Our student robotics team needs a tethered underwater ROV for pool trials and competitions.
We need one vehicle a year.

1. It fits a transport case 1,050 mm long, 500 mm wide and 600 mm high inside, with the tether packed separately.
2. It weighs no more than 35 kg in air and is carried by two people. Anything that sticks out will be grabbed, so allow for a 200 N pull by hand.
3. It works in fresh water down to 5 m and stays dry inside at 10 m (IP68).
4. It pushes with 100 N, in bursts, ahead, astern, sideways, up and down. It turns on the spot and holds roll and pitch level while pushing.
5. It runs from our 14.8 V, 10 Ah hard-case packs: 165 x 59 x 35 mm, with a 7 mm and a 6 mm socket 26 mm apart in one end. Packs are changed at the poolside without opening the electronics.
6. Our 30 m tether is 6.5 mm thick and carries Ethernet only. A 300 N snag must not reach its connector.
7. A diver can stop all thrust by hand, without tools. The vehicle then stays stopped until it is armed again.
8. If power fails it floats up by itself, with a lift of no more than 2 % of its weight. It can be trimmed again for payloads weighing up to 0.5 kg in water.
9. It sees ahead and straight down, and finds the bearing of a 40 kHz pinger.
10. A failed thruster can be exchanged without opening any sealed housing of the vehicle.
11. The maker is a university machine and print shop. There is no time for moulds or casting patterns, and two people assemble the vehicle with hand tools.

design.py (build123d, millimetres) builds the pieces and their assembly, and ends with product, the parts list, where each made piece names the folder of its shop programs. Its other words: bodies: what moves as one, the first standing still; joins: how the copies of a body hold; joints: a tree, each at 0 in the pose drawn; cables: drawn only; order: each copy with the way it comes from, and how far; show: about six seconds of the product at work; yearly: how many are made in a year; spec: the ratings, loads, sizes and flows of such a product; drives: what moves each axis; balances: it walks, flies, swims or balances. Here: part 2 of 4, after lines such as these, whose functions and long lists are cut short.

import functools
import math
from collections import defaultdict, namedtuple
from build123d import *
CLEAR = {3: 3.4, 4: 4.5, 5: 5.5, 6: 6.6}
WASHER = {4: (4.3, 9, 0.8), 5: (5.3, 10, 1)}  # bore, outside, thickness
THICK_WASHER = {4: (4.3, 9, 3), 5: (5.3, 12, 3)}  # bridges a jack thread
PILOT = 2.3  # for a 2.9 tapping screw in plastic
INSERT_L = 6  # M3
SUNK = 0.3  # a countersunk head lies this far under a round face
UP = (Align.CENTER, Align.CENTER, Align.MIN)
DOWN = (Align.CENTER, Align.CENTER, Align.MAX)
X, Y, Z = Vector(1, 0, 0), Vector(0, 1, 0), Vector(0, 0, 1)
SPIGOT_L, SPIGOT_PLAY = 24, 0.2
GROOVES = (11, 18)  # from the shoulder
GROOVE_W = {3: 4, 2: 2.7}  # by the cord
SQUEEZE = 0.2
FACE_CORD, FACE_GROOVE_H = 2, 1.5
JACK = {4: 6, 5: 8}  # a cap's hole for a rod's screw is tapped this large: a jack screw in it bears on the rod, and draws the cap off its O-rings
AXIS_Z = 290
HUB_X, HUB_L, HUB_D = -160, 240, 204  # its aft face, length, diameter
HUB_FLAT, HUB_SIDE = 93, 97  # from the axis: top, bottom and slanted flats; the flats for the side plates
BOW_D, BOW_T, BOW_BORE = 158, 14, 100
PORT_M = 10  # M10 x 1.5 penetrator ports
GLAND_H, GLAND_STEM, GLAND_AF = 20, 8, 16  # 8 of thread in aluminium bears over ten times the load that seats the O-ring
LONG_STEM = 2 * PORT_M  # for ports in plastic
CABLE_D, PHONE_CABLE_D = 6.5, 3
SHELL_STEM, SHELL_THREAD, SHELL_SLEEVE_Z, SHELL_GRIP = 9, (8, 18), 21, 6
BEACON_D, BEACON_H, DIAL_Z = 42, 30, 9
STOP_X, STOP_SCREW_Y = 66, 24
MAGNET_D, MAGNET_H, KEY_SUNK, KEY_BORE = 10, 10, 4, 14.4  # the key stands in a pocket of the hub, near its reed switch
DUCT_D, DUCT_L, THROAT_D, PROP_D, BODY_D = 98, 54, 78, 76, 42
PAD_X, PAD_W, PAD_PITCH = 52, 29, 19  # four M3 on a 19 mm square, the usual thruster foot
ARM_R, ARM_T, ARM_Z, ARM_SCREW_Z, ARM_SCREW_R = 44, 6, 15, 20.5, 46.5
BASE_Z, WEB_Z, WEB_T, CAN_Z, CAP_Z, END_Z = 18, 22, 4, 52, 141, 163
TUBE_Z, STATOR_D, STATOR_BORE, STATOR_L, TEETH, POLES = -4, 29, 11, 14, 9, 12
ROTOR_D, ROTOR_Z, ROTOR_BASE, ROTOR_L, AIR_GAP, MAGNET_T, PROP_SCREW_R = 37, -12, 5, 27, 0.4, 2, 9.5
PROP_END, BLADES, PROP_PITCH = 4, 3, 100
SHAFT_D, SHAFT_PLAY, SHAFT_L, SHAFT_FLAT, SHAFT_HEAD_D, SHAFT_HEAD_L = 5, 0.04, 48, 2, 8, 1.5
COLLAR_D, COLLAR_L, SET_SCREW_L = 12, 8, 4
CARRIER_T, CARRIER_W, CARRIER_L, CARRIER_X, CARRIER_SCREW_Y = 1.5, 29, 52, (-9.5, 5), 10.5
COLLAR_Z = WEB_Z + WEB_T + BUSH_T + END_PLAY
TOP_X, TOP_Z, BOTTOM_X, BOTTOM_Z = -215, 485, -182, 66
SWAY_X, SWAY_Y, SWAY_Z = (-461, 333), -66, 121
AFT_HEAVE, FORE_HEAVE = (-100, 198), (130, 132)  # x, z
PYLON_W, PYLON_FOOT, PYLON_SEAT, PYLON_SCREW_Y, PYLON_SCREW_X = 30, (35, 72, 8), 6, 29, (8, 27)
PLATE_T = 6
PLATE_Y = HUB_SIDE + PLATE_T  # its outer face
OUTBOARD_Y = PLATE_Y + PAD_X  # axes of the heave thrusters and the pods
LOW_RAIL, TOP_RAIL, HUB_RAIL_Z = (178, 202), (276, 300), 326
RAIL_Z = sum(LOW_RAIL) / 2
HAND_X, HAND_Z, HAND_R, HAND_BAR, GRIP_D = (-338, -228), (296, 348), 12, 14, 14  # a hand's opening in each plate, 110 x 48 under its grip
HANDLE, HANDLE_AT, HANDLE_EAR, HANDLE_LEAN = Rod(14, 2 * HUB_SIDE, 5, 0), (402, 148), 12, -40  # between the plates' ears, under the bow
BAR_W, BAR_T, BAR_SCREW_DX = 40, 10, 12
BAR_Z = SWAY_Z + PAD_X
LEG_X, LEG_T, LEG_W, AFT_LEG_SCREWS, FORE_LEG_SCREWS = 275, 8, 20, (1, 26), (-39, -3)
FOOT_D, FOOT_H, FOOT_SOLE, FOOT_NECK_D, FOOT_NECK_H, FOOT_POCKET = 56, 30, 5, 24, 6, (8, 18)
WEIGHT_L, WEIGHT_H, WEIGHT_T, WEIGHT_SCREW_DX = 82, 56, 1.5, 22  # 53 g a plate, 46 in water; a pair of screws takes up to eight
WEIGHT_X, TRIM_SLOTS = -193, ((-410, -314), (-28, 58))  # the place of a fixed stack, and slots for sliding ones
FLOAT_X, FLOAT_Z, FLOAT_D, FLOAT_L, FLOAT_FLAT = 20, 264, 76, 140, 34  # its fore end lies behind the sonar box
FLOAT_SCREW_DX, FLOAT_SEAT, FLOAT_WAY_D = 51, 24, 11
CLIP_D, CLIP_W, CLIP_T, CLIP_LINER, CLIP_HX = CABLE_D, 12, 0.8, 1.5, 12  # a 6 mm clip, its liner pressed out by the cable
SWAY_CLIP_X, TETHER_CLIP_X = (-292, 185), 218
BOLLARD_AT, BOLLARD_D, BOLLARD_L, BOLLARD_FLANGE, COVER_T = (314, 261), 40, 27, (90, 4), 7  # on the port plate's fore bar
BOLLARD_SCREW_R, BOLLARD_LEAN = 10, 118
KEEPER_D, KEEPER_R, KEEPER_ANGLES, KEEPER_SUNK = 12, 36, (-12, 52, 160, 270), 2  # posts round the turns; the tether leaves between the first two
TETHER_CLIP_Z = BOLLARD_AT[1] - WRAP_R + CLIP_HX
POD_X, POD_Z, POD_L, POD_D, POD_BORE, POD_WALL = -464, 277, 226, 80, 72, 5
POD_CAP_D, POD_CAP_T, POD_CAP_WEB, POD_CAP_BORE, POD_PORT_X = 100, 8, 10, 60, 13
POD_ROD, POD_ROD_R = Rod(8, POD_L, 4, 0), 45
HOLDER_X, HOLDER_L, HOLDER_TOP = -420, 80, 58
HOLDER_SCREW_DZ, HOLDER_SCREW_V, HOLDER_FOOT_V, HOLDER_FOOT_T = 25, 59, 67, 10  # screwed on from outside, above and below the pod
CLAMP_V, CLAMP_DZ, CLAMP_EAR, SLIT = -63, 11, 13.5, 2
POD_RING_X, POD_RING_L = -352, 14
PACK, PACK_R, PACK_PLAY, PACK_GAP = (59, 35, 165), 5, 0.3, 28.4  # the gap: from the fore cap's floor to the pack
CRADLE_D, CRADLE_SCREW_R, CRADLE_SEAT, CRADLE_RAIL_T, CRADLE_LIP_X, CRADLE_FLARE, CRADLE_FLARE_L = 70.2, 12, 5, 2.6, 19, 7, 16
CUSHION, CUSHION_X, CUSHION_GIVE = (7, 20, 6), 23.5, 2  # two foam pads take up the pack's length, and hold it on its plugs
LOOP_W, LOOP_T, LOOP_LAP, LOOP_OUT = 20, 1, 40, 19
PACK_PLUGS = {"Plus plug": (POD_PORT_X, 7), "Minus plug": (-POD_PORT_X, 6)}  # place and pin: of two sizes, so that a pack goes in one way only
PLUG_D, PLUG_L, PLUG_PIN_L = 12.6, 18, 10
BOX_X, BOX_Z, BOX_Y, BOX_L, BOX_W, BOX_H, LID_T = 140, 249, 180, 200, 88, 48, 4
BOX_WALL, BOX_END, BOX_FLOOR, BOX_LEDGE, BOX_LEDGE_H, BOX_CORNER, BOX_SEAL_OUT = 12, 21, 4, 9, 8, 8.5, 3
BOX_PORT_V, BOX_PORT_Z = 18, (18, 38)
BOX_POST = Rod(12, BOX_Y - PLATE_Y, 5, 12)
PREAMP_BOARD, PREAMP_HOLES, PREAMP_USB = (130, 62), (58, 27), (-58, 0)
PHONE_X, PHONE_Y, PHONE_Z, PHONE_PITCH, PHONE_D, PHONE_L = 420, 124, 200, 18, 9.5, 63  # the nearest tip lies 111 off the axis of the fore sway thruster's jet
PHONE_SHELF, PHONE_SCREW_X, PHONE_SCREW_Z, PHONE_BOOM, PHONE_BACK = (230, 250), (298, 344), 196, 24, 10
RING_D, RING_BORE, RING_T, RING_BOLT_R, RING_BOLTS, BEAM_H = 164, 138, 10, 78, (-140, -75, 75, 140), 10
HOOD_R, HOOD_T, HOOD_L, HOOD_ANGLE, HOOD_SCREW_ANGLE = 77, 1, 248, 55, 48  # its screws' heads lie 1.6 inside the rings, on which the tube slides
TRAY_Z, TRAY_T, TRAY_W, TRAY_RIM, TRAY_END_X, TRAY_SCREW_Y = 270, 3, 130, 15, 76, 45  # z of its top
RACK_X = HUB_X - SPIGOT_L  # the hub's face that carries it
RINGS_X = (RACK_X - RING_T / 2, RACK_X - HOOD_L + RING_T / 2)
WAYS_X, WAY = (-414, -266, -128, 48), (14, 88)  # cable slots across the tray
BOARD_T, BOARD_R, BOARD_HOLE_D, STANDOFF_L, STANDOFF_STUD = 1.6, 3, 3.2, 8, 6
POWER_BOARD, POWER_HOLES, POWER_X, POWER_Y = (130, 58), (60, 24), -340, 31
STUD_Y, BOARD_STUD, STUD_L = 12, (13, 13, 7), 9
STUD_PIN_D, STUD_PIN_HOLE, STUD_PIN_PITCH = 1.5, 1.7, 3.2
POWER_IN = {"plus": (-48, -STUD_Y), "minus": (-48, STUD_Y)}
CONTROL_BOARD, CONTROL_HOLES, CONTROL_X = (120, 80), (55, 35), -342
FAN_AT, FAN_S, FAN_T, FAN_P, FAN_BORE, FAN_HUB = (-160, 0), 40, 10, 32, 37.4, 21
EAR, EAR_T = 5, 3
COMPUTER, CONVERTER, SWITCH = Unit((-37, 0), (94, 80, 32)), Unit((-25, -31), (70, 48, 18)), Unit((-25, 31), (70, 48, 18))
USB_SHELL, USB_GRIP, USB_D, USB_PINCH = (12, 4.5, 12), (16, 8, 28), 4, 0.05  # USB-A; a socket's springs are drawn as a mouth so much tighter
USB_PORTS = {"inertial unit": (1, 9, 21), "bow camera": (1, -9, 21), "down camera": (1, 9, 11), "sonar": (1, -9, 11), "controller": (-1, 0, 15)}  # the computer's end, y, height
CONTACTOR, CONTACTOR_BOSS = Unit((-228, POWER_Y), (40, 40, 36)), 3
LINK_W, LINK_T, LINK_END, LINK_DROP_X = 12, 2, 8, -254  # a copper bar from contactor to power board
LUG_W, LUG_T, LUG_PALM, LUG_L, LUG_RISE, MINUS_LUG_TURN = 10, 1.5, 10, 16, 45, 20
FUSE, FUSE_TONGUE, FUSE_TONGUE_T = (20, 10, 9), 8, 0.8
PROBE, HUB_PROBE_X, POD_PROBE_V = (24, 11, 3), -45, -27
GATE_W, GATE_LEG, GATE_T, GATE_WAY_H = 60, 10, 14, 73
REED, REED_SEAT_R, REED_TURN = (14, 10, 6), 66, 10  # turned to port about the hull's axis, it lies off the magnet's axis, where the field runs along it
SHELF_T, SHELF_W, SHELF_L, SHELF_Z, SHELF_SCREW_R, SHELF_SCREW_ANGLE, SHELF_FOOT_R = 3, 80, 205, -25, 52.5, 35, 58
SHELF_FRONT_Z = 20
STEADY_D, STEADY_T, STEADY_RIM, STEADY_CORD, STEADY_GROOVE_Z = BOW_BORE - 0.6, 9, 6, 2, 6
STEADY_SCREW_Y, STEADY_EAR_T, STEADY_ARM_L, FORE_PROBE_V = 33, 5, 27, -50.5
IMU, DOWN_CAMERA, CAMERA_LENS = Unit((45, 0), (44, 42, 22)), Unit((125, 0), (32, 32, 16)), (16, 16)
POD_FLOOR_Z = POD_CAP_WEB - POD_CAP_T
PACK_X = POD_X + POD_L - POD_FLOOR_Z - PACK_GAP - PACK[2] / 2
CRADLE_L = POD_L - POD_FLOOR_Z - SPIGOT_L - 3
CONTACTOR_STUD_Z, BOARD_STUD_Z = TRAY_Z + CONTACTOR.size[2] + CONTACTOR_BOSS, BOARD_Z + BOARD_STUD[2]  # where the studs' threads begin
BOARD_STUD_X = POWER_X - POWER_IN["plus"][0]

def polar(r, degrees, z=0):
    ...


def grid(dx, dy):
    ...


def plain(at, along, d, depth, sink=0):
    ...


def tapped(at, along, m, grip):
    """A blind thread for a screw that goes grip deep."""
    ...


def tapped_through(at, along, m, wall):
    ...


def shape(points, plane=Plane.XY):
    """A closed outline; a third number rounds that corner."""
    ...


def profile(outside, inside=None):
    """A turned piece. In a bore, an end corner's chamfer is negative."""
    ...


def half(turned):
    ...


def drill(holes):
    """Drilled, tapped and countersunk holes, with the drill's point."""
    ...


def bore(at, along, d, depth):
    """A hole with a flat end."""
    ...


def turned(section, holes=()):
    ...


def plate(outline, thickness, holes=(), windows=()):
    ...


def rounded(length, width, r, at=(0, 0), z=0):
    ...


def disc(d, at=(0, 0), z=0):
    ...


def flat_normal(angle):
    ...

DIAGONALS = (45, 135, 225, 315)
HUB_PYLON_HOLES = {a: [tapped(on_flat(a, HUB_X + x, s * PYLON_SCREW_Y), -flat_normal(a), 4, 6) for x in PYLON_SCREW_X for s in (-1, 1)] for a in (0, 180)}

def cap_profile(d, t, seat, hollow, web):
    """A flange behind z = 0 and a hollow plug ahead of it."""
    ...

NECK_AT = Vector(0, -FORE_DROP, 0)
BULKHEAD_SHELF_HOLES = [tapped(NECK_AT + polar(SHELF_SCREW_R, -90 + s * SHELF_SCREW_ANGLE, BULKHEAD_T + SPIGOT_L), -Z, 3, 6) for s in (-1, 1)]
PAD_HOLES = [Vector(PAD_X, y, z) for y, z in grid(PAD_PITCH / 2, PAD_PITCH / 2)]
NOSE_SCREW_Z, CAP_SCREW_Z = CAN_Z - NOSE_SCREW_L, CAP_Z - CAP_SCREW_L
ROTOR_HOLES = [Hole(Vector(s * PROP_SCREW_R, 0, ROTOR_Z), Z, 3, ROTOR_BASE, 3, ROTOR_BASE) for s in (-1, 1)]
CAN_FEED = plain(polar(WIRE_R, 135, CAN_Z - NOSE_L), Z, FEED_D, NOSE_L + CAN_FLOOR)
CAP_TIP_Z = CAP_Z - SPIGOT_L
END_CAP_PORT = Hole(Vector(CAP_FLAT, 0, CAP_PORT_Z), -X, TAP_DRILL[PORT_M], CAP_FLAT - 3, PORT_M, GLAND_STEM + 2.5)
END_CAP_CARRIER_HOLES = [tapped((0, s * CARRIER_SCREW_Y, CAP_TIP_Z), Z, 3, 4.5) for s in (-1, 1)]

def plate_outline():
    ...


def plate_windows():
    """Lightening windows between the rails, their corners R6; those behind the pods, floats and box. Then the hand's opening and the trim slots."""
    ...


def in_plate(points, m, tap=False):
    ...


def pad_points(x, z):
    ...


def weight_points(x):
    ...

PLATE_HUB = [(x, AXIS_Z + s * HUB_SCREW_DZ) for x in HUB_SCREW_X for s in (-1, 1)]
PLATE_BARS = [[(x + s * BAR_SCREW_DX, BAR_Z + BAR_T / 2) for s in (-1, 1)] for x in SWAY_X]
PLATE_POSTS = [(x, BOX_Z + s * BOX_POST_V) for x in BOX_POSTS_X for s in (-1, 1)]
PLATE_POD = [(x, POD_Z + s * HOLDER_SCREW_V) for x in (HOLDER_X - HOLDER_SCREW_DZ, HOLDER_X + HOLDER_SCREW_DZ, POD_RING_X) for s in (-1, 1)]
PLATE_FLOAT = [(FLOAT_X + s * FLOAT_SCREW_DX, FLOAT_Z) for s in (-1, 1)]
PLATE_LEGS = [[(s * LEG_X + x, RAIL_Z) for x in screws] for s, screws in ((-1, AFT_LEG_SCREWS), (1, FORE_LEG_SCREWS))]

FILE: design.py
PLATE_CLIPS = [*[(x, RAIL_Z) for x in SWAY_CLIP_X], (TETHER_CLIP_X, TETHER_CLIP_Z)]
PLATE_BOLLARD = [tuple(Vector(BOLLARD_AT) + polar(s * BOLLARD_SCREW_R, BOLLARD_LEAN))[:2] for s in (-1, 1)]
PLATE_PHONES = [(x, PHONE_SCREW_Z) for x in PHONE_SCREW_X]
PLATE_CUT_HOLES = in_plate([*PLATE_HUB, *PLATE_BARS[0], *PLATE_BARS[1], *weight_points(WEIGHT_X), HANDLE_AT], 5)
PLATE_SUNK = [plain((x, z, 0), Z, CLEAR[5], PLATE_T, 11.2) for x, z in PLATE_POSTS]  # flush heads let the fore hull slide out past them
PLATE_DRILLED = (in_plate(pad_points(*AFT_HEAVE) + pad_points(*FORE_HEAVE), 3) + in_plate(PLATE_POD + PLATE_PHONES, 4, True)
                 + in_plate(PLATE_LEGS[0] + PLATE_LEGS[1] + PLATE_FLOAT + PLATE_CLIPS + PLATE_BOLLARD, 5, True) + PLATE_SUNK)


def make_side_plate():
    return plate(plate_outline(), PLATE_T, PLATE_CUT_HOLES + PLATE_DRILLED, plate_windows())


def make_grip():
    """A round-backed channel on the lower edge of a hand's bar, which lies at y = 0."""
    r, length = GRIP_D / 2, HAND_X[1] - HAND_X[0] - 2 * HAND_R
    with BuildPart() as grip:
        extrude(shape([(-r, PLATE_T / 2 - r, r - 0.5), (r, PLATE_T / 2 - r, r - 0.5), (r, HAND_BAR - 2, 3), (-r, HAND_BAR - 2, 3)]), length / 2, both=True)
        Box(PLATE_T, HAND_BAR, length, align=(Align.CENTER, Align.MIN, Align.CENTER), mode=Mode.SUBTRACT)
    return grip.part


def aft_leg_outline():
    w, top = LEG_W / 2, LOW_RAIL[1]
    return shape([(-w, FOOT_H), (w, FOOT_H), (w, 118, 10), (37, 128, 8), (37, top, 4), (-w, top, 4)])


def fore_leg_outline():
    w, top = LEG_W / 2, LOW_RAIL[1]
    return shape([(-w, FOOT_H), (w, FOOT_H), (w, top, 4), (-53, top, 4), (-53, 38, 8), (-w, 38, 4)])


def leg_holes(screws):
    return [*[plain((x, RAIL_Z, LEG_T), -Z, CLEAR[5], LEG_T) for x in screws], tapped((0, FOOT_H, LEG_T / 2), Y, 4, 8)]


def make_aft_leg():
    return plate(aft_leg_outline(), LEG_T, leg_holes(AFT_LEG_SCREWS))


def make_fore_leg():
    return plate(fore_leg_outline(), LEG_T, leg_holes(FORE_LEG_SCREWS))


FOOT = profile([(FOOT_D / 2, 0, 1), (FOOT_D / 2, FOOT_SOLE), (FOOT_NECK_D / 2 + 5, FOOT_SOLE + 9), (FOOT_NECK_D / 2, FOOT_H - FOOT_NECK_H), (FOOT_NECK_D / 2, FOOT_H, 1)],
               [(FOOT_POCKET[0] / 2, 0), (FOOT_POCKET[0] / 2, FOOT_POCKET[1]), (CLEAR[4] / 2, FOOT_POCKET[1]), (CLEAR[4] / 2, FOOT_H)])


def make_foot():
    return turned(FOOT)


BAR_HOLES = [*[plain((x, SWAY_Y + y, BAR_T), -Z, CLEAR[3], BAR_T) for x, y in grid(PAD_PITCH / 2, PAD_PITCH / 2)],
             *[tapped((x, y, BAR_T / 2), (0, -y / HUB_SIDE, 0), 5, 8) for x, y in grid(BAR_SCREW_DX, HUB_SIDE)]]


def make_cross_bar():
    with BuildPart() as bar:
        Box(BAR_W, 2 * HUB_SIDE, BAR_T, align=UP)
        drill(BAR_HOLES)
    return bar.part


WEIGHT_HOLES = [plain((s * WEIGHT_SCREW_DX, 0, WEIGHT_T), -Z, CLEAR[5], WEIGHT_T) for s in (-1, 1)]


def weight_outline():
    return rounded(WEIGHT_L, WEIGHT_H, 8, (0, LOW_RAIL[1] - RAIL_Z - WEIGHT_H / 2))


def make_trim_weight():
    return plate(weight_outline(), WEIGHT_T, WEIGHT_HOLES)


def bollard_holes(thickness):
    for s in (-1, 1):
        bore(polar(s * BOLLARD_SCREW_R, -BOLLARD_LEAN), Z, CLEAR[5], thickness)


def make_bollard():
    """Two turns of the tether round it leave the clip behind it a fifteenth of the pull; posts and cover keep them on, whichever way it pulls. y points down."""
    r, (rim, t) = BOLLARD_D / 2, BOLLARD_FLANGE
    with BuildPart() as bollard:
        revolve(half(profile([(rim / 2, 0, 0.5), (rim / 2, t, 1.5), (r, t), (r, BOLLARD_L, 0.5)])), Axis.Z)
        for a in KEEPER_ANGLES:
            with Locations(polar(KEEPER_R, -a)):
                Cylinder(KEEPER_D / 2, BOLLARD_L + KEEPER_SUNK, align=UP)
        chamfer(bollard.edges().group_by(Axis.Z)[-1], 0.5)
        bollard_holes(BOLLARD_L)
    return bollard.part


def make_bollard_cover():
    """Closes the fairlead; the tether rides on its rounded edge."""
    r = BOLLARD_FLANGE[0] / 2 + 3
    with BuildPart() as cover:
        revolve(shape([(0, 0), (r, 0, 5), (r, COVER_T - 1), (r - 1, COVER_T), (0, COVER_T)], Plane.XZ), Axis.Z)
        for a in KEEPER_ANGLES:
            bore(polar(KEEPER_R, -a), Z, KEEPER_D + 0.5, KEEPER_SUNK + 0.4)
        bollard_holes(COVER_T)
    return cover.part


FLOAT = profile([(FLOAT_D / 2, -FLOAT_L / 2, 3), (FLOAT_D / 2, FLOAT_L / 2, 3)])
FLOAT_HOLES = [plain((-FLOAT_FLAT, 0, s * FLOAT_SCREW_DX), X, CLEAR[5], FLOAT_SEAT + 1) for s in (-1, 1)]
FLOAT_WAYS = [plain((FLOAT_D / 2, 0, z), -X, FLOAT_WAY_D, FLOAT_D / 2 + FLOAT_FLAT - seat)  # to its own two screws, and right through to one of the hub's
              for z, seat in ((-FLOAT_SCREW_DX, FLOAT_SEAT), (0, -1), (FLOAT_SCREW_DX, FLOAT_SEAT))]


def make_float():
    """Rigid closed-cell PVC foam of 100 kg/m3, which can't flood. x points away from the side plate."""
    with BuildPart() as piece:
        revolve(half(FLOAT), Axis.Z)
        split(bisect_by=Plane.YZ.offset(-FLOAT_FLAT))
        drill(FLOAT_HOLES)
        for way in FLOAT_WAYS:
            bore(*way[:4])
    return piece.part


# ================================================================ battery pod: z along it, y up
POD_CAP = cap_profile(POD_CAP_D, POD_CAP_T, POD_BORE, POD_CAP_BORE, POD_CAP_WEB)
POD_CAP_ROD_HOLES = [tapped_through((0, s * POD_ROD_R, -POD_CAP_T), Z, JACK[POD_ROD.m], POD_CAP_T) for s in (-1, 1)]
POD_CAP_PORTS = [tapped_through((s * POD_PORT_X, 0, -POD_CAP_T), Z, PORT_M, POD_CAP_WEB) for s in (-1, 1)]
POD_CAP_CRADLE_HOLES = [tapped((0, s * CRADLE_SCREW_R, POD_FLOOR_Z), -Z, 3, 5) for s in (-1, 1)]


def make_pod_cap():
    return turned(POD_CAP, POD_CAP_ROD_HOLES + POD_CAP_PORTS + POD_CAP_CRADLE_HOLES)


def floor_holes(height):
    """Over a cap's two ports, and for the two screws into its floor."""
    for s in (-1, 1):
        bore((s * POD_PORT_X, 0, 0), Z, PLUG_D + 0.4, height)
        bore((0, s * CRADLE_SCREW_R, 0), Z, CLEAR[3], height)
        bore((0, s * CRADLE_SCREW_R, CRADLE_SEAT), Z, 7, height)


def pack_way(out, d):
    """The pack's outline, so much further out, from its fore end to a flared mouth; cut off at the diameter d."""
    section = lambda more, z: rounded(PACK[0] + 2 * more, PACK[1] + 2 * more, PACK_R + more, z=z)
    throat = CRADLE_L - CRADLE_FLARE_L
    with BuildPart(mode=Mode.PRIVATE) as way:
        loft([section(out, PACK_GAP), section(out, throat), section(out + CRADLE_FLARE, CRADLE_L)], ruled=True)
        Cylinder(d / 2, CRADLE_L, rotation=(0, 0, 90), align=UP, mode=Mode.INTERSECT)
    return way.part


def make_pack_cradle():
    """Stands on the fore cap's floor. Its two rails lead the pack from the tube's mouth onto the plugs."""
    stem, out = POD_CAP_BORE / 2 - 1, PACK_PLAY + CRADLE_RAIL_T
    with BuildPart() as cradle:
        add(pack_way(out, CRADLE_D))
        add(pack_way(PACK_PLAY, CRADLE_D - 2), mode=Mode.SUBTRACT)
        Box(2 * CRADLE_LIP_X, CRADLE_D, CRADLE_L, align=UP, mode=Mode.SUBTRACT)
        revolve(half(profile([(stem, 0, 1), (stem, SPIGOT_L - POD_FLOOR_Z - 0.5), (CRADLE_D / 2, PACK_GAP - 1), (CRADLE_D / 2, PACK_GAP)])), Axis.Z)
        with Locations((0, PACK[1] / 2 + out, 0)):
            Box(CRADLE_D, CRADLE_D, PACK_GAP, align=(Align.CENTER, Align.MIN, Align.MIN), mode=Mode.SUBTRACT)
        floor_holes(PACK_GAP)
        with Locations(*[(s * POD_PORT_X, 0, 0) for s in (-1, 1)]):  # for the leak probe's leads
            Box(3, -POD_PROBE_V - PROBE[1] / 2, PACK_GAP, align=(Align.CENTER, Align.MAX, Align.MIN), mode=Mode.SUBTRACT)
    return cradle.part


PACK_STOP_L = PACK_X - PACK[2] / 2 - POD_X - POD_FLOOR_Z - CUSHION[2] + CUSHION_GIVE


def make_pack_stop():
    """Stands on the aft cap's floor, with a cushion on each post and the pack's loop between them."""
    with BuildPart() as stop:
        revolve(half(profile([(POD_CAP_BORE / 2 - 1, 0, 1), (POD_CAP_BORE / 2 - 1, CRADLE_SEAT)])), Axis.Z)
        for s in (-1, 1):
            extrude(rounded(*CUSHION[:2], 1.5, (s * CUSHION_X, 0), CRADLE_SEAT), PACK_STOP_L - CRADLE_SEAT)
        floor_holes(CRADLE_SEAT)
    return stop.part


def make_cushion():
    """Drawn squeezed, a few tenths into the pack."""
    return plate(rounded(*CUSHION[:2], 1.5), CUSHION[2] - CUSHION_GIVE + 0.3)


def make_pull_loop():
    """Stuck on both broad faces of the pack, whose aft end lies at z = 0."""
    with BuildPart() as loop:
        for out, mode in ((LOOP_T, Mode.ADD), (0, Mode.SUBTRACT)):
            v, end = PACK[1] / 2 + out, -LOOP_OUT - out
            extrude(shape([(-v, LOOP_LAP), (-v, end, v - 3), (v, end, v - 3), (v, LOOP_LAP)], Plane.YZ), LOOP_W / 2, both=True, mode=mode)
    return loop.part


def make_pack():
    with BuildPart() as pack:
        extrude(rounded(PACK[0], PACK[1], PACK_R), PACK[2] / 2, both=True)
        chamfer(pack.edges().filter_by(Plane.XY), 1)
        for x, d in PACK_PLUGS.values():
            bore((x, 0, PACK[2] / 2), -Z, d, PLUG_PIN_L + 1)
    return pack.part


def make_pack_plug(name):
    """A bullet pin above z = 0, its sleeve and the cable's cup below."""
    pin = PACK_PLUGS[name][1] / 2
    return turned(profile([(PLUG_D / 2, -PLUG_L, 0.5), (PLUG_D / 2, 0), (pin, 0), (pin, PLUG_PIN_L, 1)], [(CABLE_D / 2, -PLUG_L), (CABLE_D / 2, -8), (0, -8), (0, PLUG_PIN_L)]))


def pod_bores(length, play):
    bore((0, 0, -length / 2), Z, POD_D + play, length)
    for s in (-1, 1):
        bore((0, s * POD_ROD_R, -length / 2), Z, POD_ROD.d + 0.8, length)
        with Locations((0, s * (POD_D / 2 + 2), 0)):
            Box(POD_ROD.d - 2, 6, length, mode=Mode.SUBTRACT)


def gabled(v, z, start, length):
    """A way along x for a screw's head, with a roof that prints."""
    extrude(shape([(v + dv, z + dz) for dv, dz in ((-5, -5), (5, -5), (5, 2), (0, 7), (-5, 2))], Plane.YZ.offset(start)), length, dir=X, mode=Mode.SUBTRACT)


def pod_foot(length, screws):
    """The flange on the side plate, and the driver's ways to its screws."""
    extrude(rounded(HOLDER_FOOT_T, 2 * HOLDER_FOOT_V, 3, (HOLDER_FOOT_T / 2 - PAD_X, 0)), length / 2, both=True)
    for v in (-HOLDER_SCREW_V, HOLDER_SCREW_V):
        for z in screws:
            bore((-PAD_X, v, z), X, CLEAR[4], HOLDER_FOOT_T)
            gabled(v, z, HOLDER_FOOT_T - PAD_X, 2 * PAD_X)


def make_pod_holder():
    """A slit clamp round the pod; x points away from the side plate."""
    back, front, low = -PAD_X, POD_D / 2 + 7, CLAMP_V - 11
    with BuildPart() as holder:
        extrude(shape([(back, -50), (back, HOLDER_TOP), (26, HOLDER_TOP, 14), (front, 32, 20), (front, -32, 20), (CLAMP_EAR + 14, low, 6), (-CLAMP_EAR, low, 3), (-CLAMP_EAR, -50, 3)]), HOLDER_L / 2, both=True)
        pod_foot(HOLDER_L, (-HOLDER_SCREW_DZ, HOLDER_SCREW_DZ))
        pod_bores(HOLDER_L, 0.06)
        bore((0, POD_ROD_R, 0), Y, CLEAR[3], HOLDER_TOP)
        with Locations((0, CLAMP_V, 0)):
            Box(SLIT, 32, HOLDER_L, mode=Mode.SUBTRACT)
        for s in (-1, 1):
            extrude(shape([(-20, s * HOLDER_L / 2), (20, s * HOLDER_L / 2), (6, s * (HOLDER_L / 2 - 14)), (-6, s * (HOLDER_L / 2 - 14))], Plane.YZ), front + 1, dir=X, mode=Mode.SUBTRACT)  # finger notch
            bore((-CLAMP_EAR, CLAMP_V, s * CLAMP_DZ), X, CLEAR[4], 2 * CLAMP_EAR)
            gabled(CLAMP_V, s * CLAMP_DZ, CLAMP_EAR, front)
    return holder.part


def make_pod_ring():
    back, r = -PAD_X, POD_ROD_R + 9
    with BuildPart() as ring:
        extrude(shape([(back, -r), (back, r), (22, r, 26), (POD_D / 2 + 6, 20, 40), (POD_D / 2 + 6, -20, 40), (22, -r, 26)]), POD_RING_L / 2, both=True)
        pod_foot(POD_RING_L, [0])
        pod_bores(POD_RING_L, 1)
    return ring.part


# ================================================================ sonar box: z runs from its back to the lid, y up
BOX_ROOM = (BOX_L - 2 * BOX_END, BOX_W - 2 * BOX_WALL)
BOX_SEAL = (BOX_ROOM[0] + 2 * BOX_SEAL_OUT, BOX_ROOM[1] + 2 * BOX_SEAL_OUT, BOX_CORNER + BOX_SEAL_OUT)
LID_SCREWS = [(x * (BOX_L / 2 - 6) / 3, s * (BOX_W / 2 - 4)) for x in (-3, -1, 1, 3) for s in (-1, 1)]
BOX_LID_HOLES = [tapped((x, y, BOX_H), -Z, 3, 6) for x, y in LID_SCREWS]
BOX_BOARD_HOLES = [tapped((x, y, BOX_FLOOR + BOX_LEDGE_H), -Z, 3, 6.4) for x, y in grid(*PREAMP_HOLES)]
BOX_POST_HOLES = [tapped((x - BOX_X, z - BOX_Z, 0), Z, BOX_POST.m, BOX_POST.stud) for x, z in PLATE_POSTS]
BOX_PHONE_PORTS = [tapped_through((BOX_L / 2, s * BOX_PORT_V, z), -X, PORT_M, BOX_END) for s in (-1, 1) for z in BOX_PORT_Z]
BOX_CABLE_PORT = tapped_through((-BOX_L / 2, 0, BOX_H / 2), X, PORT_M, BOX_END)
BOX_EDGE_R = 4


def make_sonar_box():
    w, (length, width, r) = GROOVE_W[FACE_CORD], BOX_SEAL
    with BuildPart() as box:
        extrude(rounded(BOX_L, BOX_W, BOX_EDGE_R), BOX_H)
        extrude(rounded(*BOX_ROOM, BOX_CORNER, z=BOX_FLOOR + BOX_LEDGE_H), BOX_H, mode=Mode.SUBTRACT)
        extrude(rounded(BOX_ROOM[0] - 2 * BOX_LEDGE, BOX_ROOM[1] - 2 * BOX_LEDGE, BOX_CORNER, z=BOX_FLOOR), BOX_H, mode=Mode.SUBTRACT)
        with BuildSketch(Plane.XY.offset(BOX_H)):
            RectangleRounded(length + w, width + w, r + w / 2)
            RectangleRounded(length - w, width - w, r - w / 2, mode=Mode.SUBTRACT)
        extrude(amount=-FACE_GROOVE_H, mode=Mode.SUBTRACT)
        drill([*BOX_LID_HOLES, *BOX_BOARD_HOLES, *BOX_POST_HOLES, *BOX_PHONE_PORTS, BOX_CABLE_PORT])
    return box.part


LID_HOLES = [plain((x, y, LID_T), -Z, CLEAR[3], LID_T) for x, y in LID_SCREWS]


def make_sonar_lid():
    return plate(rounded(BOX_L, BOX_W, BOX_EDGE_R), LID_T, LID_HOLES)


def make_lid_seal():
    length, width, r = BOX_SEAL
    with BuildPart() as seal:
        with BuildSketch(Plane.XZ):
            with Locations((length / 2, 0)):
                Circle(FACE_CORD / 2)
        sweep(path=rounded(length, width, r).wire())
    return seal.part


PHONES = [(PHONE_X + x, -PHONE_Y + y) for x, y in grid(PHONE_PITCH / 2, PHONE_PITCH / 2)]


def make_hydrophone_holder():
    """A boom on the starboard plate, with the plate's x and y. The square of 18 is under half a wavelength of a 40 kHz pinger."""
    (z0, z1), (aft, fore), w = PHONE_SHELF, PHONE_SCREW_X, PHONE_PITCH
    low, high = PHONE_SCREW_Z - PHONE_BOOM / 2, PHONE_SCREW_Z + PHONE_BOOM / 2
    with BuildPart() as holder:
        extrude(shape([(aft - 10, low, 4), (fore + 16, low, 20), (PHONE_X - w, z0 - 4), (PHONE_X - w, z1), (PHONE_X - w - 8, z1, 10), (fore + 6, high, 20), (aft - 10, high, 4)]), PHONE_BACK, dir=Z)
        extrude(shape([(PHONE_X - w, 0), (PHONE_X + w, 0), (PHONE_X + w, PHONE_Y - PLATE_Y + w, 8), (PHONE_X - w, PHONE_Y - PLATE_Y + w, 8)], Plane.XZ.offset(-z0)), z1 - z0, dir=Y)
        for x, y in PHONES:
            bore((x, z0, -y - PLATE_Y), Y, PHONE_D + 0.3, z1 - z0)
        for x in PHONE_SCREW_X:
            bore((x, PHONE_SCREW_Z, 0), Z, CLEAR[4], PHONE_BACK)
    return holder.part


def make_hydrophone():
    with BuildPart() as phone:
        Cylinder(PHONE_D / 2, PHONE_L, align=UP)
        fillet(phone.edges().group_by(Axis.Z)[0], PHONE_D / 2 - 0.75)
    return phone.part


# ================================================================ racks
TRAY_V = TRAY_Z - TRAY_T - AXIS_Z  # its underside, from the hull's axis


def make_rack_ring():
    """Carries the tray on its beam and the hood on its crown; z along the hull, y up."""
    with BuildPart() as ring:
        with BuildSketch():
            Circle(RING_D / 2)
            Polygon((0, 0), *[tuple(polar(2 * RING_D, 90 + s * (HOOD_ANGLE + 2)))[:2] for s in (-1, 1)], align=None, mode=Mode.SUBTRACT)
            Circle(HOOD_R)
            Circle(RING_BORE / 2, mode=Mode.SUBTRACT)
            with Locations((0, TRAY_V - BEAM_H / 2)):
                Rectangle(RING_BORE + 4, BEAM_H)
        extrude(amount=RING_T / 2, both=True)
        for a in RING_BOLTS:
            bore(polar(RING_BOLT_R, 90 - a, -RING_T / 2), Z, CLEAR[3], RING_T)
        for s in (-1, 1):
            bore((s * TRAY_SCREW_Y, TRAY_V, 0), -Y, PILOT, BEAM_H)
            bore(polar(HOOD_R, 90 + s * HOOD_SCREW_ANGLE), -polar(1, 90 + s * HOOD_SCREW_ANGLE), PILOT, 10)
    return ring.part


def make_hood():
    """The white cover over the aft rack; it ties the two rings together."""
    with BuildPart() as hood:
        with BuildSketch():
            Circle(HOOD_R + HOOD_T)
            Circle(HOOD_R, mode=Mode.SUBTRACT)
            Polygon((0, 0), *[tuple(polar(2 * RING_D, 90 + s * HOOD_ANGLE))[:2] for s in (-1, 1)], align=None, mode=Mode.INTERSECT)
        extrude(amount=HOOD_L / 2, both=True)
        for a, z in grid(HOOD_SCREW_ANGLE, (HOOD_L - RING_T) / 2):
            bore(polar(HOOD_R - 1, 90 + a, z), polar(1, 90 + a), CLEAR[3], HOOD_T + 2)
    return hood.part


def ears(unit, mirror=1):
    return [(unit.at[0] + s * (unit.size[0] / 2 + EAR), mirror * unit.at[1]) for s in (-1, 1)]


def around(at, dx, dy):
    return [(at[0] + x, at[1] + y) for x, y in grid(dx, dy)]


POWER_AT = [(POWER_X, s * POWER_Y) for s in (-1, 1)]
POWER_STANDOFFS = [p for at in POWER_AT for p in around(at, *POWER_HOLES)]
CONTROL_STANDOFFS = around((CONTROL_X, 0), *CONTROL_HOLES)
TRAY_TAPS = POWER_STANDOFFS + CONTROL_STANDOFFS + around(FAN_AT, FAN_P / 2, FAN_P / 2) + ears(COMPUTER) + ears(CONVERTER) + ears(SWITCH) + ears(CONTACTOR) + ears(CONTACTOR, -1)
TRAY_RING_SCREWS = [[(x, s * TRAY_SCREW_Y) for s in (-1, 1)] for x in RINGS_X]
TRAY_GATE_SCREWS = [(STOP_X, s * (GATE_W - GATE_LEG) / 2) for s in (-1, 1)]
TRAY_CUT_HOLES = [plain((x, y, TRAY_T), -Z, CLEAR[3], TRAY_T) for x, y in TRAY_RING_SCREWS[0] + TRAY_RING_SCREWS[1] + TRAY_GATE_SCREWS]
TRAY_DRILLED = [tapped_through((x, y, TRAY_T), -Z, 3, TRAY_T) for x, y in TRAY_TAPS]


TRAY_X = (RACK_X - HOOD_L, TRAY_END_X)


def tray_windows():
    return [disc(FAN_BORE, FAN_AT), *[rounded(*WAY, 6, (x, 0)) for x in WAYS_X], *[rounded(92, 38, 8, at) for at in POWER_AT]]


def make_tray():
    """Its turned-up rims carry the overhang into the hub."""
    t, w = TRAY_T, TRAY_W / 2
    side = [(w, 0, 2 * t), (w, TRAY_RIM), (w - t, TRAY_RIM), (w - t, t, t)]
    with BuildPart() as tray:
        extrude(shape(side + [(-y, *rest) for y, *rest in side[::-1]], Plane.YZ.offset(TRAY_X[0])), TRAY_X[1] - TRAY_X[0], dir=X)
        for window in tray_windows():
            extrude(window, t, dir=Z, mode=Mode.SUBTRACT)
        drill(TRAY_CUT_HOLES + TRAY_DRILLED)
    return tray.part


LINK_X, LINK_Z = (BOARD_STUD_X, CONTACTOR.at[0]), (BOARD_STUD_Z, CONTACTOR_STUD_Z)


def make_bus_link():
    """24 mm2 of copper, in the vehicle's x and z."""
    (x0, x1), (z0, z1), t, end = LINK_X, LINK_Z, LINK_T, LINK_END
    with BuildPart() as link:
        extrude(shape([(x0 - end, z0), (LINK_DROP_X + t, z0, 2 * t), (LINK_DROP_X + t, z1, t), (x1 + end, z1), (x1 + end, z1 + t), (LINK_DROP_X, z1 + t, 2 * t), (LINK_DROP_X, z0 + t, t), (x0 - end, z0 + t)], Plane.XZ), LINK_W / 2, both=True)
        for x, z in zip(LINK_X, LINK_Z):
            bore((x, 0, z), Z, CLEAR[5], t)
    return link.part


def make_switch_gate():
    """Its sloping crown holds the reed switch up to the stop key's magnet and still passes the hub's neck; the camera cables go through it; y up."""
    w, h, out = GATE_W / 2, GATE_WAY_H, polar(1, 90 - REED_TURN)
    seat = Y * (AXIS_Z - TRAY_Z) + out * REED_SEAT_R
    crown = lambda x: seat.Y - (x - seat.X) * math.tan(math.radians(REED_TURN))
    with BuildPart() as gate:
        extrude(shape([(-w, 0), (-w, crown(-w), 18), (w, crown(w), 3), (w, 0), (w - GATE_LEG, 0), (w - GATE_LEG, h, 6), (GATE_LEG - w, h, 6), (GATE_LEG - w, 0)]), GATE_T / 2, both=True)
        for s in (-1, 1):
            bore((s * (w - GATE_LEG / 2), 0, 0), Y, PILOT, 10)
            bore(seat + polar(s * (REED[0] / 2 + EAR), -REED_TURN), -out, PILOT, 9)
    return gate.part


SHELF_FOOT_HOLES = [tuple(h.at - NECK_AT)[:2] for h in BULKHEAD_SHELF_HOLES]
SHELF_LENS_D, SHELF_CABLE_D = CAMERA_LENS[0] + 3, 12
SHELF_DRILLED = [*[tapped_through((x, y, SHELF_Z), -Z, 3, SHELF_T) for x, y in ears(IMU) + ears(DOWN_CAMERA)],
                 *[tapped_through((SHELF_L, s * y, 0), -X, 3, SHELF_T) for y in (DOWN_CAMERA.size[0] / 2 + EAR, STEADY_SCREW_Y) for s in (-1, 1)]]


def make_camera_shelf():
    """Bent down to the bulkhead at x = 0 and up to the forward camera; z = 0 is the fore hull's axis."""
    t, top = SHELF_T, SHELF_Z
    with BuildPart() as shelf:
        extrude(shape([(0, -SHELF_FOOT_R), (0, top, 2 * t), (SHELF_L - t, top, t), (SHELF_L - t, SHELF_FRONT_Z), (SHELF_L, SHELF_FRONT_Z), (SHELF_L, top - t, 2 * t), (t, top - t, t), (t, -SHELF_FOOT_R)], Plane.XZ), SHELF_W / 2, both=True)
        with BuildSketch(Plane.YZ):
            Circle(SHELF_FOOT_R)
        extrude(amount=SHELF_L, mode=Mode.INTERSECT)
        for y, z in SHELF_FOOT_HOLES:
            bore((0, y, z), X, CLEAR[3], t)
        bore((*DOWN_CAMERA.at, top), -Z, SHELF_LENS_D, t)
        bore((SHELF_L, 0, 0), -X, SHELF_CABLE_D, t)
        drill(SHELF_DRILLED)
    return shelf.part

def make_shelf_steady():
    """Holds the shelf's front in the bow ring's bore, on an O-ring; its arm reaches back to the floor of the fore tube with a leak probe. z forward, y up."""
    r, root, w, z = STEADY_D / 2, BOW_BORE / 2 - (1 - SQUEEZE) * STEADY_CORD, GROOVE_W[STEADY_CORD] / 2, STEADY_GROOVE_Z
    inner, ear = r - STEADY_RIM, STEADY_SCREW_Y - 6
    with BuildPart() as steady:
        revolve(half(profile([(r, 0), (r, z - w), (root, z - w), (root, z + w), (r, z + w), (r, STEADY_T, 0.6)], [(inner, 0), (inner, STEADY_T)])), Axis.Z)
        for s in (-1, 1):
            extrude(shape([(s * ear, -7, 3), (s * inner, -14), (s * inner, 14), (s * ear, 7, 3)]), STEADY_EAR_T, dir=Z)
            bore((s * STEADY_SCREW_Y, 0, 0), Z, CLEAR[3], STEADY_EAR_T)
        extrude(rounded(10, STEADY_RIM - 1, 1, (0, STEADY_RIM / 2 - r)), -STEADY_ARM_L)
        extrude(rounded(PROBE[0], PROBE[1] + 2, 1, (0, FORE_PROBE_V + 1), -STEADY_ARM_L), 3)
    return steady.part


def board(size, holes, more=()):
    return plate(rounded(*size, BOARD_R), BOARD_T, windows=[*[disc(BOARD_HOLE_D, at) for at in grid(*holes)], *more])


def stud_pins(at=(0, 0)):
    return [(at[0] + STUD_PIN_PITCH * (i - 1.5), at[1] + STUD_PIN_PITCH * (k - 1.5)) for i in range(4) for k in range(4)]


def make_power_board():
    return board(POWER_BOARD, POWER_HOLES, [disc(STUD_PIN_HOLE, pin) for at in POWER_IN.values() for pin in stud_pins(at)])


def make_control_board():
    return board(CONTROL_BOARD, CONTROL_HOLES)


def make_preamp_board():
    return board(PREAMP_BOARD, PREAMP_HOLES)


# ================================================================ bought units
def eared(size):
    """A box on z = 0 with a screw ear at each end."""
    length, width, height = size
    with BuildPart() as unit:
        extrude(rounded(length, width, 2), height)
        with BuildSketch():
            SlotCenterToCenter(length + 2 * EAR, 8)
            with Locations(*[(s * (length / 2 + EAR), 0) for s in (-1, 1)]):
                Circle(CLEAR[3] / 2, mode=Mode.SUBTRACT)
        extrude(amount=EAR_T)
    return unit.part


def finned(size, depth):
    with BuildPart() as unit:
        add(eared(size))
        with Locations((0, 0, size[2])):
            with GridLocations(1, 7, 1, int(size[1] / 7) - 1):
                Box(size[0], 4, depth, align=DOWN, mode=Mode.SUBTRACT)
    return unit.part


def usb_port(name):
    """A socket's mouth on the computer, z outward."""
    end, y, z = USB_PORTS[name]
    return Plane((end * COMPUTER.size[0] / 2, y, z), Y, end * X)


def make_computer():
    """It stands on a strip along its middle. Of its sockets only those for USB are drawn."""
    length, width, _ = COMPUTER.size
    with BuildPart() as computer:
        add(finned(COMPUTER.size, 6))
        with Locations((0, width / 2), (0, -width / 2)):
            Box(length, width / 2, 1, align=UP, mode=Mode.SUBTRACT)
        with Locations(*map(usb_port, USB_PORTS)):
            Box(USB_SHELL[0], USB_SHELL[1] - USB_PINCH, USB_SHELL[2], align=DOWN, mode=Mode.SUBTRACT)
    return computer.part


def make_usb_plug():
    width, height, length = USB_GRIP
    with BuildPart() as plug:
        Box(*USB_SHELL, align=DOWN)
        extrude(rounded(width, height, 2.4), length - 9)
        Cylinder(USB_D / 2 + 1, length, align=UP)
    return plug.part


def make_converter():
    return finned(CONVERTER.size, 4)


def make_network_switch():
    return eared(SWITCH.size)


def make_inertial_unit():
    return eared(IMU.size)


def make_reed_switch():
    return eared(REED)


def make_contactor():
    with BuildPart() as contactor:
        add(eared(CONTACTOR.size))
        with Locations(*[(0, s * STUD_Y, CONTACTOR.size[2]) for s in (-1, 1)]):
            Cylinder(6, CONTACTOR_BOSS, align=UP)
            Cylinder(2.5, CONTACTOR_BOSS + STUD_L, align=UP)
    return contactor.part


def make_board_stud():
    with BuildPart() as stud:
        Box(*BOARD_STUD, align=UP)
        with Locations(*stud_pins()):
            Cylinder(STUD_PIN_D / 2, BOARD_T + 1, align=DOWN)
        Cylinder(2.5, BOARD_STUD[2] + STUD_L, align=UP)
    return stud.part


LUG_BARREL = Plane((LUG_PALM + 1, 0, 3.2), Y, Vector(1, 0, math.tan(math.radians(LUG_RISE))))


def make_cable_lug():
    """Its eye lies on z = 0, and its barrel rises toward +x."""
    with BuildPart() as lug:
        extrude(shape([(-LUG_W / 2, -LUG_W / 2, 4.5), (LUG_PALM + 5, -LUG_W / 2, 2), (LUG_PALM + 5, LUG_W / 2, 2), (-LUG_W / 2, LUG_W / 2, 4.5)]), LUG_T)
        with Locations(LUG_BARREL):
            Cylinder(CABLE_D / 2 + 1, LUG_L, align=UP)
        bore(LUG_BARREL.from_local_coords((0, 0, LUG_L)), -LUG_BARREL.z_dir, CABLE_D, SHELL_GRIP)
        bore((0, 0, 0), Z, 5.3, LUG_T)
    return lug.part


def make_logic_fuse():
    """Its eye lies on z = 0, and its lead leaves toward +x."""
    with BuildPart() as fuse:
        extrude(rounded(FUSE_TONGUE + 10, LUG_W - 1, 4, (FUSE_TONGUE / 2, 0)), FUSE_TONGUE_T)
        extrude(rounded(*FUSE[:2], 2, (FUSE_TONGUE + FUSE[0] / 2, 0)), FUSE[2])
        bore((0, 0, 0), Z, 5.3, FUSE_TONGUE_T)
    return fuse.part


def make_down_camera():
    with BuildPart() as camera:
        add(eared(DOWN_CAMERA.size))
        Cylinder(CAMERA_LENS[0] / 2, CAMERA_LENS[1], align=DOWN)
    return camera.part


def make_bow_camera():
    with BuildPart() as camera:
        add(eared(DOWN_CAMERA.size))
        Cylinder(CAMERA_LENS[0] / 2, DOWN_CAMERA.size[2] + CAMERA_LENS[1], align=UP)
    return camera.part


def make_leak_probe():
    return plate(rounded(*PROBE[:2], 1), PROBE[2])


def make_desiccant():
    return plate(rounded(60, 36, 8), 12)


def make_fan_frame():
    with BuildPart() as frame:
        extrude(rounded(FAN_S, FAN_S, 3.4), FAN_T)
        bore((0, 0, 0), Z, FAN_BORE, FAN_T)
        Cylinder(FAN_HUB / 2, 2, align=UP)
        with PolarLocations(FAN_S / 2 - 5.5, 3, start_angle=-90):
            Box(10, 3.8, 2, align=UP)
        for x, y in grid(FAN_P / 2, FAN_P / 2):
            bore((x, y, 0), Z, 3.5, FAN_T)
    return frame.part


def make_fan_rotor():
    with BuildPart() as rotor:
        with Locations((0, 0, 6)):
            Cylinder(FAN_HUB / 2, 7.2)
            with PolarLocations(FAN_HUB / 2 + 3, 7):
                Box(8, 8, 0.8, rotation=(42, 0, 0))
    return rotor.part


def hexagon(across, z=0):
    with BuildSketch(Plane.XY.offset(z)) as sketch:
        RegularPolygon(across / 2, 6, major_radius=False)
    return sketch.sketch


def port_fitting(way_d, plug_d=0, plug_h=0, stem=GLAND_STEM):
    """M10 x 1.5 with its O-ring under a hexagon; a plug nut squeezes the cable's seal."""
    with BuildPart() as fitting:
        Cylinder(PORT_M / 2, stem, align=DOWN)
        extrude(hexagon(GLAND_AF), 6)
        if plug_d:
            Cylinder(plug_d / 2, plug_h, align=UP)
            chamfer(fitting.edges().group_by(Axis.Z)[-1], 1)
        if plug_h == GLAND_H:
            extrude(hexagon(GLAND_AF, GLAND_H - 8), 5)
        if way_d:
            bore((0, 0, -stem), Z, way_d, stem + GLAND_H)
    return fitting.part


def make_penetrator():
    return port_fitting(CABLE_D, 14, GLAND_H)


def make_small_penetrator():
    return port_fitting(PHONE_CABLE_D, 14, GLAND_H, LONG_STEM)


def make_long_penetrator():
    return port_fitting(CABLE_D, 14, GLAND_H, LONG_STEM)


def make_socket(shell):
    """With its O-ring under the hexagon. Its contacts and its key aren't drawn."""
    start, end = SHELL_THREAD
    with BuildPart() as socket:
        Cylinder(shell.m / 2, SHELL_STEM, align=DOWN)
        extrude(hexagon(shell.hexagon), start - 2)
        Cylinder(shell.barrel / 2, end, align=UP)
        bore((0, 0, end), -Z, shell.barrel - 5, end - start)
    return socket.part


def make_plug(shell):
    """In the coordinates of its socket, on which a fluted sleeve locks it; the elbow swivels, and is drawn toward +x."""
    (start, end), nose, tail_d = SHELL_THREAD, shell.barrel / 2 - 2.6, CABLE_D + 4.5
    with BuildPart() as plug:
        revolve(shape([(0, start + 0.5), (nose, start + 0.5), (nose, end), (shell.barrel / 2, end), (shell.barrel / 2, start), (shell.sleeve / 2, start), (shell.sleeve / 2, SHELL_SLEEVE_Z, 1),
                       (shell.body / 2, SHELL_SLEEVE_Z), (shell.body / 2, shell.axis + 8, 5), (0, shell.axis + 8)], Plane.XZ), Axis.Z)
        with PolarLocations(shell.sleeve / 2 + 1.2, 8, start_angle=22.5):
            Cylinder(2, SHELL_SLEEVE_Z, align=UP, mode=Mode.SUBTRACT)
        for y in shell.cables:
            with Locations(Plane((0, y, shell.axis), z_dir=X)):
                Cylinder(tail_d / 2, shell.tail, align=UP)
        for y in shell.cables:
            bore((shell.tail, y, shell.axis), -X, CABLE_D, SHELL_GRIP)
    return plug.part


def make_main_switch():
    return port_fitting(0, 10, DIAL_Z)


def make_switch_dial():
    with BuildPart() as dial:
        with Locations((0, 0, DIAL_Z)):
            Cylinder(GLAND_AF / 2, 8, align=UP)
            with PolarLocations(GLAND_AF / 2 + 1, 8):
                Cylinder(2, 8, align=UP, mode=Mode.SUBTRACT)
    return dial.part


def make_vent_plug():
    return port_fitting(0, 13, 11)


def make_depth_sensor():
    return port_fitting(0, 8, 8)


def make_beacon():
    with BuildPart() as beacon:
        Cylinder(BEACON_D / 2, BEACON_H, align=UP)
        fillet(beacon.edges().group_by(Axis.Z)[-1], 15)
        Cylinder(PORT_M / 2, GLAND_STEM, align=DOWN)
    return beacon.part


CLIP_Z, CLIP_GRIP = CLIP_D / 2 + CLIP_LINER + CLIP_T, 2 * CLIP_T


def make_cable_clip():
    """Drawn shut: the cable runs along y above x = 0, the screw is at +x."""
    with BuildPart() as clip:
        with Locations((0, 0, CLIP_Z)):
            Cylinder(CLIP_Z, CLIP_W, rotation=(90, 0, 0))
        extrude(rounded(CLIP_HX + 6, CLIP_W - 0.2, 4, (CLIP_HX / 2 + 3, 0)), CLIP_GRIP)
        bore((0, -CLIP_W / 2, CLIP_Z), Y, CLIP_D, CLIP_W)
        bore((CLIP_HX, 0, 0), Z, 5.3, CLIP_GRIP)
    return clip.part


# ================================================================ standard parts
def make_o_ring(inside, cord):
    with BuildPart() as ring:
        Torus((inside + cord) / 2, cord / 2)
    return ring.part


def make_piston_ring(bore, cord):
    """Drawn as fitted, stretched onto the root of its groove."""
    return make_o_ring(bore - 2 * (1 - SQUEEZE) * cord, cord)


def screw(head, m, length, key, top, key_depth):
    """head: its outline from the shank outward."""
    tip = 0.12 * m
    with BuildPart() as piece:
        revolve(shape([(0, -length), (m / 2 - tip, -length), (m / 2, tip - length), *head, (0, top)], Plane.XZ), Axis.Z)
        extrude(hexagon(key, top), -key_depth, mode=Mode.SUBTRACT)
    return piece.part


def make_cap_screw(m, length):
    r, key = {3: (2.75, 2.5), 4: (3.5, 3), 5: (4.25, 4)}[m]
    return screw([(m / 2, 0), (r, 0), (r, 0.9 * m), (r - 0.1 * m, m)], m, length, key, m, 0.55 * m)


def make_button_screw(m, length):
    r, h = 0.95 * m, 0.55 * m
    return screw([(m / 2, 0), (r, 0), (r, 0.15 * h), (0.62 * r, h, 0.6 * m)], m, length, {3: 2, 4: 2.5, 5: 3}[m], h, 0.35 * m)


def make_sunk_screw(m, length):
    return screw([(m / 2, -0.62 * m), (1.12 * m, 0)], m, length, {3: 2, 5: 3}[m], 0, 0.4 * m)


def make_set_screw(m, length):
    return screw([(m / 2, 0)], m, length, 1.5, 0, 1.5)


def make_tapping_screw():
    with BuildPart() as piece:
        revolve(shape([(0, -9.5), (0.3, -9.5), (1.45, -7.2), (1.45, 0), (2.75, 0), (2.75, 2.4, 1.2), (0, 2.4)], Plane.XZ), Axis.Z)
        with Locations((0, 0, 2.4)):
            Box(3, 0.7, 1.4, align=DOWN, mode=Mode.SUBTRACT)
            Box(0.7, 3, 1.4, align=DOWN, mode=Mode.SUBTRACT)
    return piece.part


def make_insert():
    return turned(profile([(2, -INSERT_L), (2, 0)], [(1.5, -INSERT_L), (1.5, 0)]))


def make_nut(m, height):
    """Above the hexagon stands a lock nut's nylon ring."""
    across, thick = {4: (7, 3.2), 5: (8, 4.7)}[m]
    with BuildPart() as nut:
        extrude(hexagon(across), thick)
        Cylinder(across / 2 - 0.3, height, align=UP)
        bore((0, 0, 0), Z, m, height)
    return nut.part


def make_washer(inside, outside, thick):
    return plate(disc(outside), thick, windows=[disc(inside)])


def make_standoff():
    with BuildPart() as standoff:
        extrude(hexagon(5.5), STANDOFF_L)
        Cylinder(1.5, STANDOFF_STUD, align=DOWN)
        bore((0, 0, STANDOFF_L), -Z, 3, 6)
    return standoff.part


def make_magnet():
    return turned(profile([(MAGNET_D / 2, 0, 0.2), (MAGNET_D / 2, MAGNET_H, 0.2)]))


# ================================================================ where each copy goes, in the order of assembly
AT = defaultdict(list)
BODIES, JOINS, JOINTS, DRIVES, THRUSTS = {"vehicle": []}, [], [], [], []
SIDES = {"starboard": -1, "port": 1}


def frame(origin, z, x=None):
    return Plane(Vector(origin), x_dir=x, z_dir=z).location


def point(place, at=(0, 0, 0)):
    return (place * Location(Vector(at))).position


def heading(place, way=Z):
    return point(place, way) - point(place)


def numbers(vector):
    return [round(v, 4) + 0.0 for v in vector]


def last(piece):
    return f"{piece}-{len(AT[piece])}"


def put(piece, places, way=None, travel=40):
    """Steps that bring copies to these places, each along its own z unless a way is given."""
    steps = {}
    for place in places if isinstance(places, list) else [places]:
        AT[piece].append(place)
        steps.setdefault(tuple(numbers(heading(place) if way is None else way)), []).append(last(piece))
    return [{"put": names, "from": list(along), "travel": travel} for along, names in steps.items()]


def copies(steps):
    return [name for step in steps for name in step.get("put", []) if name[0] != "@"]


def joined(steps, to, how):
    JOINS.extend([name, to, how] for name in copies(steps))
    return steps


def group(name, steps, way, travel):
    """Built aside, then brought in as one."""
    return [{"group": name, "steps": steps}, {"put": ["@" + name], "from": numbers(way), "travel": travel}]


def into(piece, place, holes, grip=0, travel=40):
    """Screws or fittings for these holes of the piece at place, their heads grip above the mouth."""
    return put(piece, mouths(place, holes, grip), travel=travel)


def washed(screw, m, places, travel=40):
    """Screws with a washer under the head."""
    return put(f"Washer M{m}", places, travel=travel) + put(screw, [place * Pos(0, 0, WASHER[m][2]) for place in places], travel=travel)


def rod_screws(screw, m, places):
    return put(f"Thick washer M{m}", places) + put(screw, [place * Pos(0, 0, THICK_WASHER[m][2]) for place in places])


def mouths(place, holes, grip=0):
    return [place * frame(h.at - h.along * grip, -h.along) for h in holes]


def o_rings(piece, place, z, way):
    return [step for at in GROOVES for step in put(piece, place * Pos(0, 0, z + way * at), heading(place) * way)]


def on_axis(x, way=1, y=0, z=AXIS_Z):
    return frame((x, y, z), X * way, Y * way)


HUB_AT = on_axis(HUB_X)
# Each thruster: its place, the turn of its can that points the cable, and its propeller's hand
THRUSTERS = {
    "top surge": (frame((TOP_X, 0, TOP_Z), X, -Z), 0, "Right"),
    "bottom surge": (frame((BOTTOM_X, 0, BOTTOM_Z), X, Z), 0, "Left"),
    "aft sway": (frame((SWAY_X[0], SWAY_Y, SWAY_Z), Y, Z), 90, "Right"),
    "fore sway": (frame((SWAY_X[1], SWAY_Y, SWAY_Z), Y, Z), -90, "Left"),
    **{f"{side} {end} heave": (frame((x, s * OUTBOARD_Y, z), Z, -s * Y), 90 * s, "Right" if s * e > 0 else "Left")
       for side, s in SIDES.items() for end, e, (x, z) in (("aft", -1, AFT_HEAVE), ("fore", 1, FORE_HEAVE))},
}
ESC_AT = Vector(CARRIER_X[0] + CARRIER_T, 0, CAP_TIP_Z - CARRIER_L + 2)


def can_at(name):
    place, clock, _ = THRUSTERS[name]
    return place * Rot(0, 0, clock)


def thruster(name):
    place, _, hand = THRUSTERS[name]
    can, fore = can_at(name), heading(place)
    steps = put("Motor base", place)
    base = last("Motor base")
    steps += joined(put("Sleeve bearing", [place * Pos(0, 0, WEB_Z + WEB_T), place * frame((0, 0, TUBE_Z), -Z)]), base, "press")
    steps += joined(put("Stator", place, -fore), base, "glue")
    bell = put("Rotor", place)
    bell += joined(put("Shaft", place * Pos(0, 0, ROTOR_Z), -fore, 60), last("Rotor"), "glue")
    steps += group(name + " rotor", bell, -fore, 70)
    turning = put("Collar", place * Pos(0, 0, COLLAR_Z))
    turning += put("Set screw M3x4", place * frame((SHAFT_FLAT + SET_SCREW_L, 0, COLLAR_Z + COLLAR_L / 2), X), travel=25)
    turning += put(hand + " propeller", place, -fore) + into("Button screw M3x8", place, ROTOR_HOLES, PROP_END)
    duct = put("Duct", place)
    duct += joined(put("Insert M3", [place * frame(at, X) for at in PAD_HOLES]), last("Duct"), "press")
    steps += turning + group(name + " duct", duct, -fore, 70)
    steps += put("Tapping screw", [place * frame(polar(ARM_SCREW_R, a, ARM_SCREW_Z), polar(1, a)) for a in DIAGONALS], travel=15)
    shell = put("Can", can)
    shell += joined(put("Feed-through", can * Location(CAN_FEED.at), -fore), last("Can"), "glue")
    steps += group(name + " can", shell, fore, 20)
    steps += put("Sunk screw M3x10", [place * frame((0, s * (BODY_D / 2 - SUNK), NOSE_SCREW_Z), s * Y) for s in (-1, 1)], travel=15)
    cap = put("End cap", can) + o_rings("O-ring 32x2", can, CAP_Z, -1) + into("Penetrator", can, [END_CAP_PORT])
    cap += put("Controller carrier", can * Pos(0, 0, CAP_TIP_Z), -fore) + into("Button screw M3x6", can, END_CAP_CARRIER_HOLES, CARRIER_T)
    cap += joined(put("Speed controller", can * Location(ESC_AT), heading(can, X)), last("Controller carrier"), "glue")
    steps += group(name + " cap", cap, fore, 90)
    steps += put("Sunk screw M3x8", [can * frame((0, s * (BODY_D / 2 - SUNK), CAP_SCREW_Z), s * Y) for s in (-1, 1)], travel=15)
    BODIES[name + " propeller"] = copies(bell + turning)
    JOINTS.append({"name": name, "type": "hinge", "on": "vehicle", "moves": name + " propeller", "at": numbers(point(place)), "axis": numbers(fore)})
    DRIVES.append({"joint": name, "by": [last("Stator"), last("Rotor")], "rated": 0.35, "peak": 0.5, "speed": 21000})
    THRUSTS.append({"on": base, "newtons": 50, "way": numbers(fore)})
    return group(name + " thruster", steps, -heading(place, X), 30)


def pad_screws(piece, name, grip):
    return put(piece, [THRUSTERS[name][0] * frame(at + X * grip, X) for at in PAD_HOLES], travel=90)


def surge_unit(name, piece, angle):
    out = heading(HUB_AT, flat_normal(angle))
    steps = put(piece, frame(Vector(HUB_X, 0, AXIS_Z) + out * HUB_FLAT, out, X)) + thruster(name) + pad_screws("Cap screw M3x12", name, PYLON_SEAT)
    return group(name + " unit", steps, out, 60) + into("Cap screw M4x14", HUB_AT, HUB_PYLON_HOLES[angle], PYLON_FOOT[2], 20)


def on_plate(points, s, out=0, way=1):
    """Places on the side plate's outer face, out further out; with way = -1, on its inner face."""
    return [frame((x, s * (PLATE_Y + out if way > 0 else HUB_SIDE - out), z), s * way * Y) for x, z in points]


def sway_unit(name, k):
    steps = put("Cross bar", Pos(SWAY_X[k], 0, BAR_Z)) + thruster(name) + pad_screws("Cap screw M3x16", name, BAR_T)
    return group(name + " unit", steps, -Z, 60) + [step for s in SIDES.values() for step in put("Cap screw M5x14", on_plate(PLATE_BARS[k], s), travel=20)]


def pack_at(side):
    """Its plus socket lies inboard."""
    return frame((PACK_X, SIDES[side] * OUTBOARD_Y, POD_Z), X, -SIDES[side] * Y)
